Hand-over after the visit to the order-picking trolley builder.

They want a swivel caster with a foot brake for the two handle-end corners. Rigid casters at the other end stay. Volume is 100,000 a year.

**Use**
- A full trolley weighs 600 kg. On uneven floors three casters carry it all, so allow 200 kg on any one.
- It is pushed by hand indoors, on trips under 100 m, and never towed. It is often parked loaded overnight.
- The caster must turn fully round and follow the push by itself.
- Floors are light-coloured and mopped. No marks, and no rust that spoils the part.

**Fit**
- Mounting face to floor: 125 mm, ±2, to match the rigid casters.
- New frames take M8 bolts on 85.7 x 60.3 mm, older ones M10 on 88 x 60 mm. One caster must suit both. The corner pads are flat, 130 x 95 mm.
- Nothing may reach more than 115 mm from the swivel axis, or it hits the next trolley.
- Pedal and brake stay 20 mm off the floor, on or off.

**Brake**
- A foot pushing down sets it and a foot pushing down frees it. Nobody should have to lift with a toecap.
- Setting takes 200 N at most. It stays on unattended and does not rub when off.
- People will stamp on it. 400 N must do no damage.
- Two braked casters hold the full trolley on a 3 % ramp.

**Mass and cost**
- 0.9 kg at most, because they are packed and lifted by the box.
- Works cost under €4.

The maker is a sheet-metal and plastics hardware factory. Its moulding machines fill walls up to about 4 mm. Its only press that works from the side stands at the end of the line, after plating.

---

I start with the loads. 200 kg is 1,960 N, and I size for 2,260 N to leave something for bumps. For the stamp I take 450 N instead of 400. The ramp asks for 600 x 9.81 x 0.03 = 177 N, or 88 N from each braked wheel. All heights below are measured from the mounting face towards the floor.

**Fitting a swivel into 25 mm**

A 100 mm wheel puts the axle at 75 mm and leaves 25 mm for plate, bearing and fork crown. The swivel pin ends at 20.5 mm. A 110 mm wheel would lift the axle to 70 mm, and the edge of the pin's end, 52.5 mm from the axle, would lie inside the wheel's 55 mm radius. So the wheel is 100 mm.

To follow the push, the wheel must trail. The load then acts off the swivel axis, and I want it to press on the balls without prying the fork off them. One row of 39 balls of 4.76 mm runs at 30.5 mm radius, and the axle trails by 26 mm. The 4.5 mm between them, over the 118 mm from balls to floor, allows a rolling drag of just under 4 % before the fork tries to lift. An offset of 35 mm would steer more eagerly, but would pull on the pin all the time. A second row above the crown would resist that pull. It would also take about 7 mm of height where the brake has to be rooted, and nearly double the balls.

The row can't grow much. On older frames a 20 mm washer under an M10 bolt reaches in to 43.3 mm from the axis, and the raised platform that carries the track ends at 40.2 mm.

A bought slewing bearing does not fit a €4 caster, so the tracks are pressed into the plate and coined into the fork. Both are 3.04 mm S355 sheet, case-hardened at the tracks and zinc plated. In 4 mm sheet these two pieces, over 0.4 kg together, would gain about 0.13 kg and break the mass limit. The plate is 115 x 82 mm. Its four 10.5 mm slots sit on 88 x 60 mm for M10, and are wide enough for M8 on the other pattern.

The kingpin only holds the caster together. The worst steady pull I find is a stamp on the rear pad of an empty trolley: 450 N x 63 mm / 45.5 mm = 620 N at the retainer's rim. The pin is headed from C10C, 14 mm thick, and passes the crown's 15.5 mm hole without touching. A shoulder carries the retainer, a dished 16MnCr5 washer, while the pin's 12 mm tail is spun down over it. The shoulder thus sets the swivel's play at 0.3 mm, whatever the force of the riveting.

**Fork, axle and wheel**

A crown with two welded legs would need a jig and two welds for every caster. I draw the fork in one piece from a blank instead: a round crown 72 mm across whose wall rises into two swept legs. The legs step inward to flat ears 44 mm apart, which keeps the axle short. That closing has to be done from the side, so it comes after hardening and plating. I therefore harden only up to a height of 24 mm and bend only above 30 mm.

An M8 x 65 bolt and a lock nut clamp the ears on a 12.7 x 2.1 mm tube. The tube carries the wheel. Bending in it is 1,130 N x 12.5 mm / 161 mm³ = 88 MPa, which is low for S355.

Ball bearings in the hub would roll more easily, but short trips by hand do not need them and the cost aim speaks against them. A plain greased nylon bore sees 2,260 / (12.7 x 38) = 4.7 MPa. With a friction of 0.15 it adds 0.15 x 6.35 / 50 = 1.9 % drag. Of what the ball row allows, that leaves just under 2 % for the tread's own rolling, which is still to be measured. A soft tyre would be quieter, but drags more and needs a second material. So the wheel is natural PA6 in one shot, which leaves no dark marks.

A thick solid web would suit the load, but walls stop at about 4 mm. I use a 4 mm web with twelve full ribs on one side and three short ones between each pair. That puts 48 ribs under the rim, one every 6.5 mm of tread.

**One spring for the whole brake**

Pushing down for both on and off means a see-saw pedal about the axle, with a pad at each end. A rigid shoe on a cam would need its own return spring and catch. Its pressure would also jump as the nylon takes up moisture and grows 0.5 to 0.8 mm in diameter. A springy leaf gives way to that growth and can do all these jobs itself.

The leaf is 1.9 mm C45 strip, hardened and tempered to about 48 HRC, riveted to the crown. It follows the tread, 1.0 mm clear at the nearest point, and passes between wheel and rear pad. The pad's inner edge swings on a circle of about 53 mm radius, while the free leaf leans out to over 57 mm near its tip. Pushing the pedal down therefore bends the leaf in until its shoe lies on the tread. The edge then drops behind a small crest, which is meant to keep it there. Two lugs stop the pedal when off, and the turned-out tip stops it when on, 35° later.

The pedal is a 2.28 mm S355 tray, drawn, pierced with a window for the wheel, and case-hardened because its edge slides on the leaf. It is 147 mm long, so its rear pad sweeps to 100 mm from the swivel axis. Its rails run between hub and ears with 0.7 mm of side play on each account.

**Putting it together**

The kingpin goes up through the plate, then grease, balls, and the fork with its leaf already riveted on. The retainer follows and the tail is spun down. The pedal passes over the leaf's tip and the wheel drops into its window. Both are slid up the leaf until their bores clear the ears, so that the tube can go in. They come down together, and bolt and nut clamp the ears on the tube.

**Against the brief**

Stresses and brake forces called estimates here still need testing.

- 200 kg: to be tested. At 2,260 N I estimate 260 MPa in the fork, against 355, and 35 MPa in the wheel's web, against a yield of about 45. A small spot in the fillet under the rim goes over that, to about 53, so its 1 mm radius must grow. The ball tracks aren't worked out yet, and the offset loads mostly the few rear balls.
- Parked loaded overnight: to be tested. At 200 kg the web sees about 30 MPa, which is as much as nylon bears for good, so a slight flat is likely. The web needs ribs on its other side too, and its creep worked out with them.
- Full turn, following the push: met. Nothing limits the turn, and the leaf is 20 mm down where it passes the bolt heads, which end at about 11.5 mm.
- Height: met, 125 mm new and 125.4 mm with a swollen wheel, against 123 to 127 mm.
- Both bolt patterns and the pad: met. M8 bolts sit 0.8 mm off the slots' centre lines, with 1.25 mm free, and 115 x 82 mm fits on 130 x 95 mm.
- 115 mm reach: met, 100 mm.
- 20 mm off the floor: met, 28 mm with the brake on and 37 mm with it off. The bent front arm, not drawn yet, will leave 37 - 15 = 22 mm, or 21 mm on a worn wheel.
- Down to set, down to free: missed. Both pads work by pushing down, but with the brake on the front pad lies only about 20 mm below the fork's rim, and the toe of a safety shoe is some 50 mm high. The front arm must be bent down by 15 mm, which gives 12 mm there, and the swing halved, which gives another 23 mm: 20 + 12 + 23 = 55 mm.
- 200 N to set: missed when dry. I estimate 160 to 190 N with a greased edge, but 220 to 295 N without grease. The edge needs grease at service. Mopping can wash it off, and half the swing can double the force, so the leaf must press only a quarter as hard (295 x 2 / 4 = 148 N) and leave the ramp to the catch named below.
- Stays on: missed. The drop behind the crest is small, so friction does most of the holding, and the grease that setting needs takes much of that away. The drop must be made deep enough to hold a greased pad without friction, though setting and freeing then take more force.
- No rubbing when off: to be tested. The gap is 1.0 mm new, but about 0.5 mm with a swollen wheel and the bore's play taken up. The tube can also sit 0.2 + 0.25 = 0.45 mm off centre in the ears and on the bolt, which leaves nothing for the tolerance of a formed and hardened leaf. Both must fit the bolt more closely.
- 400 N stamp: to be tested. I estimate that the pedal yields under its pivot from about 460 N, which is little margin. The leaf's stops, which take 450 x 63 / 53 = 535 N, and its rivets, which it can pry on harder still, have yet to be calculated.
- 3 % ramp: to be tested when new, with an estimated 120 N against 88 N. Missed once 2 mm of diameter has worn away: about 210 N on the tread x 0.25 = 53 N, and even with some 30 N of axle friction that is short. There is no adjustment. The brake also leaves the swivel free. To hold a worn wheel, and with the lighter leaf a new one too (120 / 4 = 30 N), the leaf needs a catch that drops into notches moulded into one edge of the tread and reaching in under the leaf; the strength of the notched rim has to be worked out.
- No marks: to be tested. Undyed nylon leaves no dark marks, but at 200 kg so hard a wheel may dent a soft floor.
- Rust: to be tested. The legs are closed after plating, which may crack the zinc at their bends. Electroplating can turn the hard leaf brittle, so it needs zinc flake.
- 0.9 kg: met, about 0.8 kg.
- €4: not costed, which must be done for 100,000 a year. Pressed tracks, the plain bore and the single brake spring serve it.

**Next**

1. Draw these changes, which the model below doesn't have yet.
2. Try catch and drop under a full trolley on the ramp, with worn wheels, and the front arm with safety shoes. The caster is not released until all three pass.
3. Measure the dry setting force, also with the catch standing between two notches. Release waits for this too, until it is 200 N at most.
4. Close the other open points above before release.

design.py (build123d, millimetres) builds the pieces and their assembly, and ends with product, the parts list, where each made piece names the folder of its shop programs. Its other words: bodies: what moves as one, the first standing still; joins: how the copies of a body hold; joints: a tree, each at 0 in the pose drawn; holds_by: the pair that keeps a setting, or hand, or load; stops: copies that meet at the end of a range; followers: pushed along until they touch; order: each copy with the way it comes from, and how far; show: about six seconds of the product at work; stands: false if it is held, hung or bolted down; mounted: what a wall, door or bench holds; set: formed after fitting; limbs: a latch, tab or flap that bends as part of its piece; carries: the load of its use; yearly: how many are made in a year; spec: the ratings, loads, sizes and flows of such a product; aside: pushed off its place meanwhile.

FILE: design.py
from math import acos, atan2, cos, degrees, hypot, radians, sin

from build123d import *


# Wheel
wheel_d, wheel_w, tread_crown, tread_edge = 100, 32, 0.2, 2
rim_t, hub_d, hub_l, wheel_fillet, wheel_edge, wheel_draft = 3.5, 19.5, 38, 1, 0.5, 1
web_t = 4
rib_count, rib_t, rib_h = 12, 2.5, 13
prop_count, prop_l = 48, 14  # short ribs prop the rim, so that one always stands over the floor
bore_d = 13  # runs greased on the sleeve

# Axle: an ISO 4014 M8 bolt and an ISO 7040 M8 lock nut clamp both ears on a sleeve, which carries wheel and pedal
axle_x, axle_z = -26, 75  # swivel offset, and height over the mounting face
bolt_af, bolt_head, bolt_face_r, bolt_corner_r, bolt_chamfer, dimple_d, dimple_h = 13, 5.3, 6.3, 7.7, 0.8, 5, 2
bolt_d, bolt_l, bolt_thread, bolt_pitch, bolt_tip = 8, 65, 22, 1.25, 0.6
nut_h, nut_collar_d, nut_collar_h, nut_edge = 6.8, 12, 2.4, 1
sleeve_d, sleeve_wall = 12.7, 2.1  # 1/2 inch drawn tube, 14 gauge

# Top plate; its slots take M8 bolts on the 3-3/8 x 2-3/8 inch caster pattern (85.7 x 60.3)
plate_l, plate_w, plate_t, plate_corner = 115, 82, 3.04, 8  # 11 gauge sheet
slot_x, slot_y, slot_l, slot_w, slot_angle = 88, 60, 17.5, 10.5, 50
bead_r, bead_h = 1.5, 3

# Swivel: one row of balls, wide enough that the load and a rolling drag of up to 3.7% stay inside it
ball_d, ball_count, race_r, track_r = 4.76, 39, 30.5, 2.45  # 3/16 inch balls in greased, case-hardened tracks
plate_track, crown_track = 1.6, 0.8  # depths of the grooves, pressed in the plate and coined in the crown
pin_d, pin_head_d, pin_head_h, pin_set_d, pin_set_h, pin_edge = 14, 21, 2.7, 19, 3.5, 1
pin_knurl_d, pin_seat_d = 14.2, 14.1  # the knurl is drawn plain; its soft teeth stand at 14.5 and are crushed into the seat
crown_hole_d = 15.5  # clear of the kingpin, since the balls centre the fork
pin_tail_d, swivel_play = 12, 0.3  # the retainer is riveted down on the shoulder under the tail, which sets the play
retainer_d, retainer_t, retainer_hole_d, retainer_dish, retainer_r = 31, 3.04, pin_tail_d + 0.2, 1, 3  # 11 gauge sheet

# Fork
fork_t, crown_r, crown_corner = 3.04, 36, 1.5  # 11 gauge sheet
dish_r, dish_h = 28.5, 1.2  # the crown's middle is raised inside the track
ear_r, ear_flat_r, ear_step = 12.5, 11, 12
ear_gap, ear_hole_d = 44, 8.4
front_rim_z, toe_r, calf_r, heel_r = 18, 22, 100, 5.5
leg_toe, leg_knee, leg_calf = (22, 20), (-5, 61), (-35.5, 48)  # x, z of the corners of a leg's outline
leg_heel = (-26.5, 13.4)  # a little forward, so that the trimmed edge stays blunt
leg_sweep, sweep_z, leg_end_angle = 18, 50, 150  # how far the wall flares toward the axle, by what height, and the angle up to which the legs close in fully
leg_lean, leg_belly_x = 0.1, -7  # share of a leg's belly that is pressed in, and where it is fullest
leg_draft = 0.02  # slope of the wall as drawn
hard_z, close_z = 24, 30  # the fork is case-hardened up to the first height, and its soft legs are closed from the second

# Pedal, about the axle
pedal_l, pedal_w, pedal_end_w, pedal_waist, pedal_t = 147, 43.3, 36.5, 28, 2.28  # 13 gauge sheet
pedal_floor, pedal_rim, pedal_top, pedal_corner, pad_x = -11.5, -5, 9, 1.5, 54
rail_knee, rail_end, rail_r = (54, -1.5), 62, 15
pedal_tilt, pedal_swing = 14, 35
pivot_d, pivot_boss_r, window_land = sleeve_d + 0.2, 10.5, 0.15
notch_x, notch_w, notch_r, horn_x = -52.2, 24.5, 0.8, -50.3  # the notch rides on the leaf, the horns stop on its lugs

# Brake leaf: its shoe is left smooth, since the leaf bends most where it lies on the tread
leaf_t, leaf_w, crest_w, tip_w, leaf_bend_r, leaf_corner = 1.9, 23, 13, 20, 3, 0.9  # 14 gauge strip
leaf_root_x, leaf_root = -16.5, 10
leaf_rise, leaf_run, leaf_r, leaf_arc, neck_arc = 28, 18.7, 63, 33.2, 5.5
lug_w, lug_arc = 29, 3
shoe_l, knee_r, knee, ramp_l = 13.5, 20, 9, 8.5
crest, detent_l = 15, 1.5  # the pad drops behind this bend, which is meant to hold the brake on but is still too shallow for a greased pad
tip_turn, tip_neck, tip_l, tip_notch, tip_notch_w = 105, 1, 3.5, 1, 16
leaf_preload = 2  # degrees that it is sprung against the pad at rest
flex_at, leaf_bend = 2.6, 12
rivet_d, rivet_hole_d, rivet_x, rivet_y, rivet_head_d, rivet_head_h = 3, 3.1, -21, 5, 5.3, 1.8

ball_z = bead_h + plate_t - plate_track + ball_d / 2
crown_z = ball_z + ball_d / 2 - crown_track  # underside of the crown, at the track
floor_z = crown_z + dish_h + fork_t
wall_z = crown_z + crown_corner + fork_t
ear_y = ear_gap / 2 + fork_t
retainer_z = floor_z + swivel_play
fork_top = axle_z + ear_r + 3

# Outer face of the leaf from its root: straights, and bends as (inside radius, turn)
leaf_moves = [leaf_root, (leaf_bend_r, -leaf_rise), leaf_run, (leaf_r, -leaf_arc), (leaf_r, -lug_arc), (leaf_r, -neck_arc), shoe_l,
              (knee_r, -knee), ramp_l, (leaf_bend_r, -crest), detent_l, (leaf_bend_r, tip_turn), tip_neck, tip_l]


def polar(length, angle):
    return Vector(length * cos(radians(angle)), length * sin(radians(angle)))


def walk(at, heading, moves, t):
    """Place and heading after each move along a face of sheet; t: the metal to its left (negative: to its right)."""
    stations = [(Vector(at), heading)]
    for move in moves:
        at, heading = stations[-1]
        if isinstance(move, tuple):
            radius, turn = move[0] + abs(t) * (t * move[1] > 0), move[1]
            stations.append((at + polar(2 * radius * sin(radians(abs(turn) / 2)), heading + turn / 2), heading + turn))
        else:
            stations.append((at + polar(move, heading), heading))
    return stations


def sheet_section(at, heading, moves, t):
    """Section through formed sheet of one thickness."""
    stations = walk(at, heading, moves, t)
    with BuildSketch() as section:
        with BuildLine():
            for side in (0, t):
                points = [at + polar(side, heading + 90) for at, heading in stations]
                for move, a, b, (_, heading) in zip(moves, points, points[1:], stations):
                    TangentArc(a, b, tangent=polar(1, heading)) if isinstance(move, tuple) else Line(a, b)
            for at, heading in (stations[0], stations[-1]):
                Line(at, at + polar(t, heading + 90))
        make_face()
    return section.sketch


def joggle(height, r1, r2, t):
    """Angle and run of two opposite bends that step a sheet by height."""
    angle = degrees(acos(1 - height / (r1 + r2 + t)))
    return angle, (r1 + r2 + t) * sin(radians(angle))


def plate_section(inner, outer):
    """Raised middle, ball track and the bead round it."""
    flank, run = joggle(plate_track, bead_r, track_r, plate_t)
    slope, foot = joggle(bead_h, bead_r, bead_r, plate_t)
    moves = [race_r - run - inner, (bead_r, -flank), (track_r, 2 * flank), (bead_r, -flank - slope), (bead_r, slope), outer - race_r - run - foot]
    return sheet_section((inner, bead_h), 0, moves, plate_t)


def slot_places():
    return [Location((i * slot_x / 2, j * slot_y / 2), -i * j * slot_angle) for i in (1, -1) for j in (1, -1)]


def make_top_plate():
    with BuildPart() as plate:
        with BuildSketch(Plane.XZ):
            add(plate_section(pin_seat_d / 2, plate_l))
        revolve(axis=Axis.Z)
        with BuildSketch():
            RectangleRounded(plate_l, plate_w, plate_corner)
            with Locations(*slot_places()):
                SlotOverall(slot_l, slot_w, mode=Mode.SUBTRACT)
        extrude(amount=ball_d + plate_t, both=True, mode=Mode.INTERSECT)
    return plate.part


def crown_section(inner):
    """Raised middle, the ring with the coined ball track, and the corner up into the wall."""
    slope, run = joggle(dish_h, crown_corner, crown_corner, fork_t)
    moves = [dish_r - run - inner, (crown_corner, -slope), (crown_corner, slope), crown_r - crown_corner - fork_t - dish_r, (crown_corner, 90)]
    with BuildSketch() as section:
        add(sheet_section((inner, crown_z + dish_h), 0, moves, fork_t))
        with Locations((race_r, crown_z + crown_track - track_r)):
            Circle(track_r, mode=Mode.SUBTRACT)
    return section.sketch


def ease(value, start, end):
    """Rises smoothly from 0 at start to 1 at end."""
    part = min(max((value - start) / (end - start), 0), 1)
    return (1 - cos(radians(180 * part))) / 2


def wall_point(angle, z, closed):
    """Outer face of the fork's wall: round at the crown and swept toward the axle. Closed, the legs lean in and step to flat ears."""
    x, y, _ = polar(crown_r + leg_draft * (z - wall_z), angle)
    x -= leg_sweep * (min(x, 0) / crown_r) ** 2 * ease(z, wall_z, sweep_z) ** 0.7
    if closed:
        bulge = 1 - ease(z, close_z, axle_z - ear_r) * (1 - (1 - leg_lean) * ease(x, -crown_r, leg_belly_x)) * ease(x, crown_r, 0)
        bulge *= ease(hypot(x - axle_x, min(z - axle_z, 0)), ear_flat_r, ear_flat_r + ear_step)
        y += (ear_y - y) * (1 - bulge) * ease(angle, 180, leg_end_angle)
    return Vector(x, y, z)


def wall_normal(angle, z, closed):
    at = wall_point(angle, z, closed)
    return (wall_point(angle + 0.01, z, closed) - at).cross(wall_point(angle, z + 0.001, closed) - at).normalized()


def wall_body(inset, closed, steps=40, rows=26):
    """One half of all that lies inside the wall's outer face, or inside a face inset from it."""
    def point(angle, z):
        level = z
        for _ in range(12):
            level += (z + inset * wall_normal(angle, level, closed).Z - level) / 2
        x, y, _ = wall_point(angle, level, closed) - wall_normal(angle, level, closed) * inset
        return Vector(x, y if angle % 180 else 0)

    with BuildPart() as body:
        for row in range(rows + 1):
            z = wall_z + (fork_top - wall_z) * row / rows
            points = [point(180 * k / steps, z) for k in range(steps + 1)]
            with BuildSketch(Plane.XY.offset(z)):
                with BuildLine():
                    add(Edge.make_spline(points, parameters=list(range(steps + 1))))
                    Line(points[-1], points[0])
                make_face()
        loft()
    return body.part


def leg_outline():
    """The fork from the side."""
    def touch(point, side):
        way = Vector(point) - Vector(axle_x, axle_z)
        return Vector(axle_x, axle_z) + polar(ear_r, degrees(atan2(way.Y, way.X) + side * acos(ear_r / way.length)))

    front, back, out = touch(leg_knee, 1), touch(leg_calf, -1), crown_r + 5
    with BuildSketch() as outline:
        with BuildLine():
            FilletPolyline((out, front_rim_z), leg_toe, leg_knee, front, radius=toe_r)
            ThreePointArc(front, (axle_x, axle_z + ear_r), back)
            FilletPolyline(back, leg_calf, leg_heel, (-out, leg_heel[1]), radius=(calf_r, heel_r))
            Polyline((-out, leg_heel[1]), (-out, 0), (out, 0), (out, front_rim_z))
        make_face()
    return outline.sketch


def fork_shell(closed):
    """Crown and legs, as drawn or with the legs closed."""
    with BuildPart() as legs:
        add(wall_body(0, closed))
        with BuildSketch(Plane.XZ):
            add(leg_outline())
        extrude(amount=2 * crown_r, both=True, mode=Mode.INTERSECT)
        add(wall_body(fork_t, closed), mode=Mode.SUBTRACT)
        mirror(about=Plane.XZ)
    with BuildPart() as crown:
        with BuildSketch(Plane.XZ):
            add(crown_section(crown_hole_d / 2))
        revolve(axis=Axis.Z)
        with Locations((rivet_x, rivet_y, floor_z), (rivet_x, -rivet_y, floor_z)):
            Hole(rivet_hole_d / 2)
    return legs.part.fuse(crown.part, tol=0.01)


def make_fork():
    with BuildPart() as fork:
        add(fork_shell(closed=True))
        with BuildSketch(Plane.XZ):
            with Locations((axle_x, axle_z)):
                Circle(ear_hole_d / 2)
        extrude(amount=crown_r, both=True, mode=Mode.SUBTRACT)
    return fork.part


def retainer_section(inner, outer):
    """Dished, so that only its rim bears on the crown."""
    slope, run = joggle(retainer_dish, retainer_r, retainer_r, retainer_t)
    moves = [pin_set_d / 2 - inner, (retainer_r, -slope), (retainer_r, slope), outer - pin_set_d / 2 - run]
    return sheet_section((inner, retainer_dish), 0, moves, retainer_t)


def make_retainer():
    with BuildPart() as retainer:
        with BuildSketch(Plane.XZ):
            add(retainer_section(retainer_hole_d / 2, retainer_d / 2))
        revolve(axis=Axis.Z)
    return retainer.part


def kingpin_profile(upset=True):
    """Head, knurled seat in the plate, shank, shoulder, and the tail as riveted or as headed."""
    head_r, set_r, pin_r, tail_r = pin_head_d / 2, pin_set_d / 2, pin_d / 2, pin_tail_d / 2
    head_z, seat_z, shoulder_z = bead_h - pin_head_h, bead_h + plate_t, retainer_z + retainer_dish
    grip_z = shoulder_z + retainer_t
    shank = [(0, head_z), (head_r - pin_edge, head_z), (head_r, head_z + pin_edge), (head_r, bead_h), (pin_knurl_d / 2, bead_h),
             (pin_knurl_d / 2, seat_z), (pin_r, seat_z + pin_edge / 2), (pin_r, shoulder_z), (tail_r, shoulder_z)]
    if upset:
        top_z = grip_z + pin_set_h
        return shank + [(tail_r, grip_z), (set_r, grip_z), (set_r, top_z - pin_edge), (set_r - pin_edge, top_z), (0, top_z)]
    top_z = grip_z + (pin_set_h * set_r ** 2 - set_r * pin_edge ** 2) / tail_r ** 2
    return shank + [(tail_r, top_z), (0, top_z)]


def make_kingpin(upset=True):
    with BuildPart() as kingpin:
        with BuildSketch(Plane.XZ):
            Polygon(*kingpin_profile(upset), align=None)
        revolve(axis=Axis.Z)
    return kingpin.part


def make_ball():
    with BuildPart() as ball:
        Sphere(ball_d / 2)
    return ball.part


def make_wheel():
    tread_r, rim_r, hub_r, side, end, web = wheel_d / 2, wheel_d / 2 - rim_t, hub_d / 2, wheel_w / 2, hub_l / 2, web_t / 2
    draft = sin(radians(wheel_draft))
    with BuildPart() as wheel:
        with BuildSketch(Plane.XZ) as section:
            with BuildLine():
                for way in (1, -1):
                    Polyline((tread_r - tread_crown, way * side), (rim_r, way * side), (rim_r - draft * (side - web), way * web),
                             (hub_r + draft * (end - web), way * web), (hub_r, way * end), (bore_d / 2, way * end))
                Line((bore_d / 2, -end), (bore_d / 2, end))
                ThreePointArc((tread_r - tread_crown, -side), (tread_r, 0), (tread_r - tread_crown, side))
            make_face()
            fillet([v for v in section.vertices() if abs(v.Y) < side / 2 or abs(v.X - hub_r) < 0.01], wheel_fillet)
            fillet(section.vertices().group_by(Axis.X)[-1], tread_edge)
            fillet([v for v in section.vertices() if abs(v.X - rim_r) < 0.01], wheel_edge)
        revolve(axis=Axis.Z)
        with BuildSketch(Plane.XY.offset(-web)):  # the ribs' roots are drawn sharp
            with PolarLocations((hub_r + rim_r) / 2, rib_count):
                Rectangle(rim_r - hub_r + 2, rib_t)
            with PolarLocations(rim_r - prop_l / 2, prop_count):
                Rectangle(prop_l + 2, rib_t)
        extrude(amount=-rib_h, taper=wheel_draft)
    return wheel.part


def make_sleeve():
    with BuildPart() as sleeve:
        Cylinder(sleeve_d / 2, ear_gap)
        Hole(sleeve_d / 2 - sleeve_wall)
    return sleeve.part


def hexagon(height):
    """13 across flats, its corners chamfered at 30 degrees."""
    with BuildPart() as head:
        with BuildSketch():
            RegularPolygon(bolt_af / 2, 6, major_radius=False)
        extrude(amount=height)
        with BuildSketch(Plane.XZ):
            Polygon((0, 0), (bolt_corner_r, 0), (bolt_corner_r, height - bolt_chamfer), (bolt_face_r, height), (0, height), align=None)
        revolve(axis=Axis.Z, mode=Mode.INTERSECT)
    return head.part


def make_axle_bolt():
    with BuildPart() as bolt:
        add(hexagon(bolt_head))
        Cylinder(bolt_d / 2, bolt_l, align=(Align.CENTER, Align.CENTER, Align.MAX))
        chamfer(bolt.edges().sort_by(Axis.Z)[0], bolt_tip)
        with Locations((0, 0, bolt_head)):
            Cone(0, dimple_d / 2, dimple_h, align=(Align.CENTER, Align.CENTER, Align.MAX), mode=Mode.SUBTRACT)
    return bolt.part


def make_lock_nut():
    with BuildPart() as nut:
        add(hexagon(nut_h))
        Cylinder(nut_collar_d / 2, nut_h + nut_collar_h, align=(Align.CENTER, Align.CENTER, Align.MIN))
        fillet(nut.edges().sort_by(Axis.Z)[-1], nut_edge)
        Hole(bolt_d / 2)
    return nut.part


def pedal_plan(inset):
    """Widest at the hub, tapering to round pads."""
    half = [(-pedal_l / 2, pedal_end_w / 2), (-pedal_waist / 2, pedal_w / 2), (pedal_waist / 2, pedal_w / 2), (pedal_l / 2, pedal_end_w / 2)]
    with BuildSketch() as plan:
        Polygon(*[(x, -y) for x, y in half], *reversed(half), align=None)
        fillet(plan.vertices(), pedal_end_w / 2)
        if inset:
            offset(amount=-inset)
    return plan.sketch


def pedal_tray(inset):
    """All that lies inside the drawn tray's outer face, or inside a face inset from it."""
    with BuildPart() as tray:
        with BuildSketch(Plane.XY.offset(pedal_floor + inset)):
            add(pedal_plan(inset))
        extrude(amount=pivot_boss_r - pedal_floor + 2)
        fillet(tray.edges().group_by(Axis.Z)[0], pedal_corner + pedal_t - inset)
    return tray.part


def pedal_window():
    """The opening for the wheel, with the notch that guides the leaf."""
    with BuildSketch() as window:
        half = [(pad_x, pedal_w), (horn_x, pedal_w), (horn_x, notch_w / 2), (notch_x, notch_w / 2)]
        Polygon(*half, *[(x, -y) for x, y in reversed(half)], align=None)
        fillet([v for v in window.vertices() if abs(v.Y) < notch_w], notch_r)
        add(pedal_plan(pedal_t + window_land), mode=Mode.INTERSECT)
    return window.sketch


def make_pedal():
    with BuildPart() as pedal:
        add(pedal_tray(0))
        add(pedal_tray(pedal_t), mode=Mode.SUBTRACT)
        with BuildSketch(Plane.XZ) as side:
            half = [(pedal_l, pedal_floor - 1), (pedal_l, pedal_rim), (rail_end, pedal_rim), rail_knee]
            Polygon(*half, (0, pedal_top), *[(-x, z) for x, z in reversed(half)], align=None)
            fillet([v for v in side.vertices() if abs(v.X) < pedal_l / 2], rail_r)
            Circle(pivot_boss_r)
            Circle(pivot_d / 2, mode=Mode.SUBTRACT)
        extrude(amount=pedal_w, both=True, mode=Mode.INTERSECT)
        with BuildSketch(Plane.XY.offset(pedal_floor)):
            add(pedal_window())
        extrude(amount=3 * pedal_t, both=True, mode=Mode.SUBTRACT)
    return pedal.part


leaf_path = walk((leaf_root_x, floor_z), 180, leaf_moves, -leaf_t)


def leaf_face(station):
    """Outer face of the leaf at a station: x across it, y toward the tip, z into the metal."""
    at, heading = leaf_path[station]
    return Plane((at.X, 0, at.Y), x_dir=(0, 1, 0), z_dir=polar(1, heading - 90).rotate(Axis.X, 90))


def make_brake_leaf():
    with BuildPart() as leaf:
        for first, last, width in ((0, 4, leaf_w), (4, 5, lug_w), (5, 8, leaf_w), (9, 13, crest_w), (13, 14, tip_w)):  # root, lugs, shoe, crest, tip
            with BuildSketch(Plane.XZ):
                add(sheet_section(*leaf_path[first], leaf_moves[first:last], -leaf_t))
            extrude(amount=width / 2, both=True)
        with BuildSketch(leaf_face(8)):  # the ramp tapers from shoe to crest
            Polygon((-leaf_w / 2, 0), (leaf_w / 2, 0), (crest_w / 2, ramp_l), (-crest_w / 2, ramp_l), align=None)
        extrude(amount=leaf_t)
        fillet([e for e in leaf.edges() if abs(e.length - leaf_t) < 0.01
                and min((Vector(e.center().X, e.center().Z) - leaf_path[k][0]).length for k in (0, 4, 5, 13, 14)) < leaf_t / 2 + 0.01], leaf_corner)
        with Locations((rivet_x, rivet_y, floor_z), (rivet_x, -rivet_y, floor_z)):
            Hole(rivet_hole_d / 2)
        with BuildSketch(leaf_face(14)):
            Polygon((-tip_notch_w / 2, 0), (0, -tip_notch), (tip_notch_w / 2, 0), (0, tip_notch), align=None)
        extrude(amount=leaf_t + 0.5, both=True, mode=Mode.SUBTRACT)
    return leaf.part


def make_leaf_rivet():
    grip = fork_t + leaf_t
    with BuildPart() as rivet:
        with BuildSketch(Plane.XZ):
            with BuildLine():
                Polyline((rivet_head_d / 2, 0), (rivet_d / 2, 0), (rivet_d / 2, -grip), (rivet_head_d / 2, -grip))
                TangentArc((0, rivet_head_h), (rivet_head_d / 2, 0), tangent=(1, 0))
                TangentArc((0, -grip - rivet_head_h), (rivet_head_d / 2, -grip), tangent=(1, 0))
                Line((0, rivet_head_h), (0, -grip - rivet_head_h))
            make_face()
        revolve(axis=Axis.Z)
    return rivet.part


if __name__ == "__main__":
    ball, rivet = make_ball(), make_leaf_rivet()
    assembly = Compound(children=[
        Location((0, 0, 0)) * make_top_plate(),  # Top plate-1
        Location((0, 0, 0)) * make_kingpin(),  # Kingpin-1
        *[Location((0, 0, ball_z)) * place * ball for place in PolarLocations(race_r, ball_count)],  # Ball
        Location((0, 0, retainer_z)) * make_retainer(),  # Retainer-1
        Location((0, 0, 0)) * make_fork(),  # Fork-1
        Location((0, 0, 0)) * make_brake_leaf(),  # Brake leaf-1
        *[Location((rivet_x, y, floor_z + leaf_t)) * rivet for y in (-rivet_y, rivet_y)],  # Leaf rivet
        Location((axle_x, 0, axle_z), (0, -pedal_tilt, 0)) * make_pedal(),  # Pedal-1
        Location((axle_x, 0, axle_z), (90, 0, 0)) * make_wheel(),  # Wheel-1
        Location((axle_x, 0, axle_z), (90, 0, 0)) * make_sleeve(),  # Sleeve-1
        Location((axle_x, -ear_y, axle_z), (90, 0, 30)) * make_axle_bolt(),  # Axle bolt-1
        Location((axle_x, ear_y, axle_z), (-90, 0, 30)) * make_lock_nut(),  # Lock nut-1
    ])

balls = [f"Ball-{k + 1}" for k in range(ball_count)]
swivel, frame = ["Top plate-1", "Kingpin-1", "Retainer-1", *balls], ["Fork-1", "Brake leaf-1", "Leaf rivet-1", "Leaf rivet-2"]
leaf_flex = walk(*leaf_path[6], [flex_at], -leaf_t)[-1][0]
product = {
    "name": "Plate swivel caster with tread brake, 100 mm",
    "yearly": 100000,

    "pieces": {
        "Top plate": {"folder": "top_plate", "material": "structural steel S355", "finish": "zinc steel"},
        "Fork": {"folder": "fork", "material": "structural steel S355", "finish": "zinc steel"},
        "Retainer": {"folder": "retainer", "material": "case-hardening steel 16MnCr5", "finish": "zinc steel"},
        "Kingpin": {"folder": "kingpin", "material": "cold-heading steel C10C", "finish": "zinc steel", "set": True},
        "Pedal": {"folder": "pedal", "material": "structural steel S355", "finish": "zinc steel"},
        "Brake leaf": {"folder": "brake_leaf", "material": "steel C45", "finish": "zinc steel"},
        "Wheel": {"folder": "wheel", "material": "PA6", "finish": "#e4e8ee plastic"},
        "Sleeve": {"folder": "sleeve", "material": "structural steel S355", "finish": "zinc steel"},
        "Axle bolt": {"bought": f"hexagon bolt ISO 4014 M{bolt_d}x{bolt_l} 8.8, dimpled head", "material": "steel", "finish": "zinc steel",
                      "threads": [{"male": True, "d": bolt_d, "pitch": bolt_pitch, "from": [0, 0, bolt_thread - bolt_l], "to": [0, 0, -bolt_l]}]},
        "Lock nut": {"bought": "ISO7040 M8"},
        "Ball": {"bought": f"BALL {ball_d}"},
        "Leaf rivet": {"bought": f"RIVET {rivet_d}x{fork_t + leaf_t:.2f}"},  # a DIN 660 rivet 3x10, named by its grip and drawn as closed
    },
    "bodies": {
        "plate": swivel,  # the balls roll round at half the fork's speed
        "fork": [*frame, "Sleeve-1", "Axle bolt-1", "Lock nut-1"],
        "wheel": ["Wheel-1"],
        "pedal": ["Pedal-1"],
    },
    "joins": [["Kingpin-1", "Top plate-1", "press"], ["Kingpin-1", "Retainer-1", "stake"]],

    "joints": [
        {"name": "swivel", "type": "hinge", "on": "plate", "moves": "fork", "at": [0, 0, ball_z], "axis": [0, 0, 1]},
        {"name": "roll", "type": "hinge", "on": "fork", "moves": "wheel", "at": [axle_x, 0, axle_z], "axis": [0, 1, 0]},
        {"name": "brake", "type": "hinge", "on": "fork", "moves": "pedal", "at": [axle_x, 0, axle_z], "axis": [0, 1, 0],
         "range": [0, pedal_swing], "holds_by": ["Brake leaf-1", "Pedal-1"]},
    ],
    "limbs": [{"name": "leaf", "of": "Brake leaf-1", "box": [[-wheel_d, -leaf_w, leaf_flex.Y], [axle_x, leaf_w, wheel_d]],
               "at": [leaf_flex.X, 0, leaf_flex.Y], "axis": [0, 1, 0], "range": [0, leaf_bend]}],
    "followers": [{"joint": "leaf", "between": ["leaf", "Pedal-1"], "toward": -1}],
    "stops": [{"joint": "brake", "at": 0, "between": ["Pedal-1", "Brake leaf-1"]},
              {"joint": "brake", "at": pedal_swing, "between": ["Pedal-1", "leaf"]}],
    "order": [
        {"put": ["Top plate-1"]},
        {"put": ["Kingpin-1"], "from": [0, 0, -1], "travel": 30},
        *[{"put": balls[k::3], "from": [0, 0, 1], "travel": 30} for k in range(3)],
        {"group": "fork", "steps": [
            {"put": ["Fork-1"]},
            {"put": ["Brake leaf-1"], "from": [0, 0, 1], "travel": 90},
            {"put": ["Leaf rivet-1", "Leaf rivet-2"], "from": [0, 0, 1], "travel": 90}]},
        {"put": ["@fork"], "from": [0, 0, 1], "travel": 30},
        {"put": ["Retainer-1"], "from": [0, 0, 1], "travel": 90},
        {"put": ["Pedal-1"], "path": [[-18, 0, 0], [0, 0, 60]]},
        {"put": ["Wheel-1"], "from": [0, 0, 1], "travel": 80},
        # Pedal and wheel are slid up the leaf until their bores clear the ears, and come down again with the sleeve in them
        {"put": ["Sleeve-1"], "from": [0, -1, 0], "travel": 70, "aside": {copy: [7.5, 0, -18] for copy in swivel + frame}},
        {"put": ["Axle bolt-1"], "from": [0, -1, 0], "travel": 70},
        {"put": ["Lock nut-1"], "from": [0, 1, 0], "travel": 20},
    ],
    "show": [{"move": {"roll": 540, "swivel": 180}, "seconds": 2}, {"move": {"roll": 1080, "swivel": 360}, "seconds": 2},
             {"move": {"brake": pedal_swing}, "seconds": 1.2}, {"move": {"brake": 0}, "seconds": 1.2}],
    "stands": False, "mounted": ["Top plate-1"],
    "carries": [{"on": ["Wheel-1"], "newtons": 2260}],
    "spec": {"size": [None, plate_w, axle_z + wheel_d / 2], "grams": 800,
             "work": [{"drive": "brake", "by": "foot", "out": "leaf", "travel": 10}],
             "loads": [{"joint": "brake", "newtons": 450}]},
}
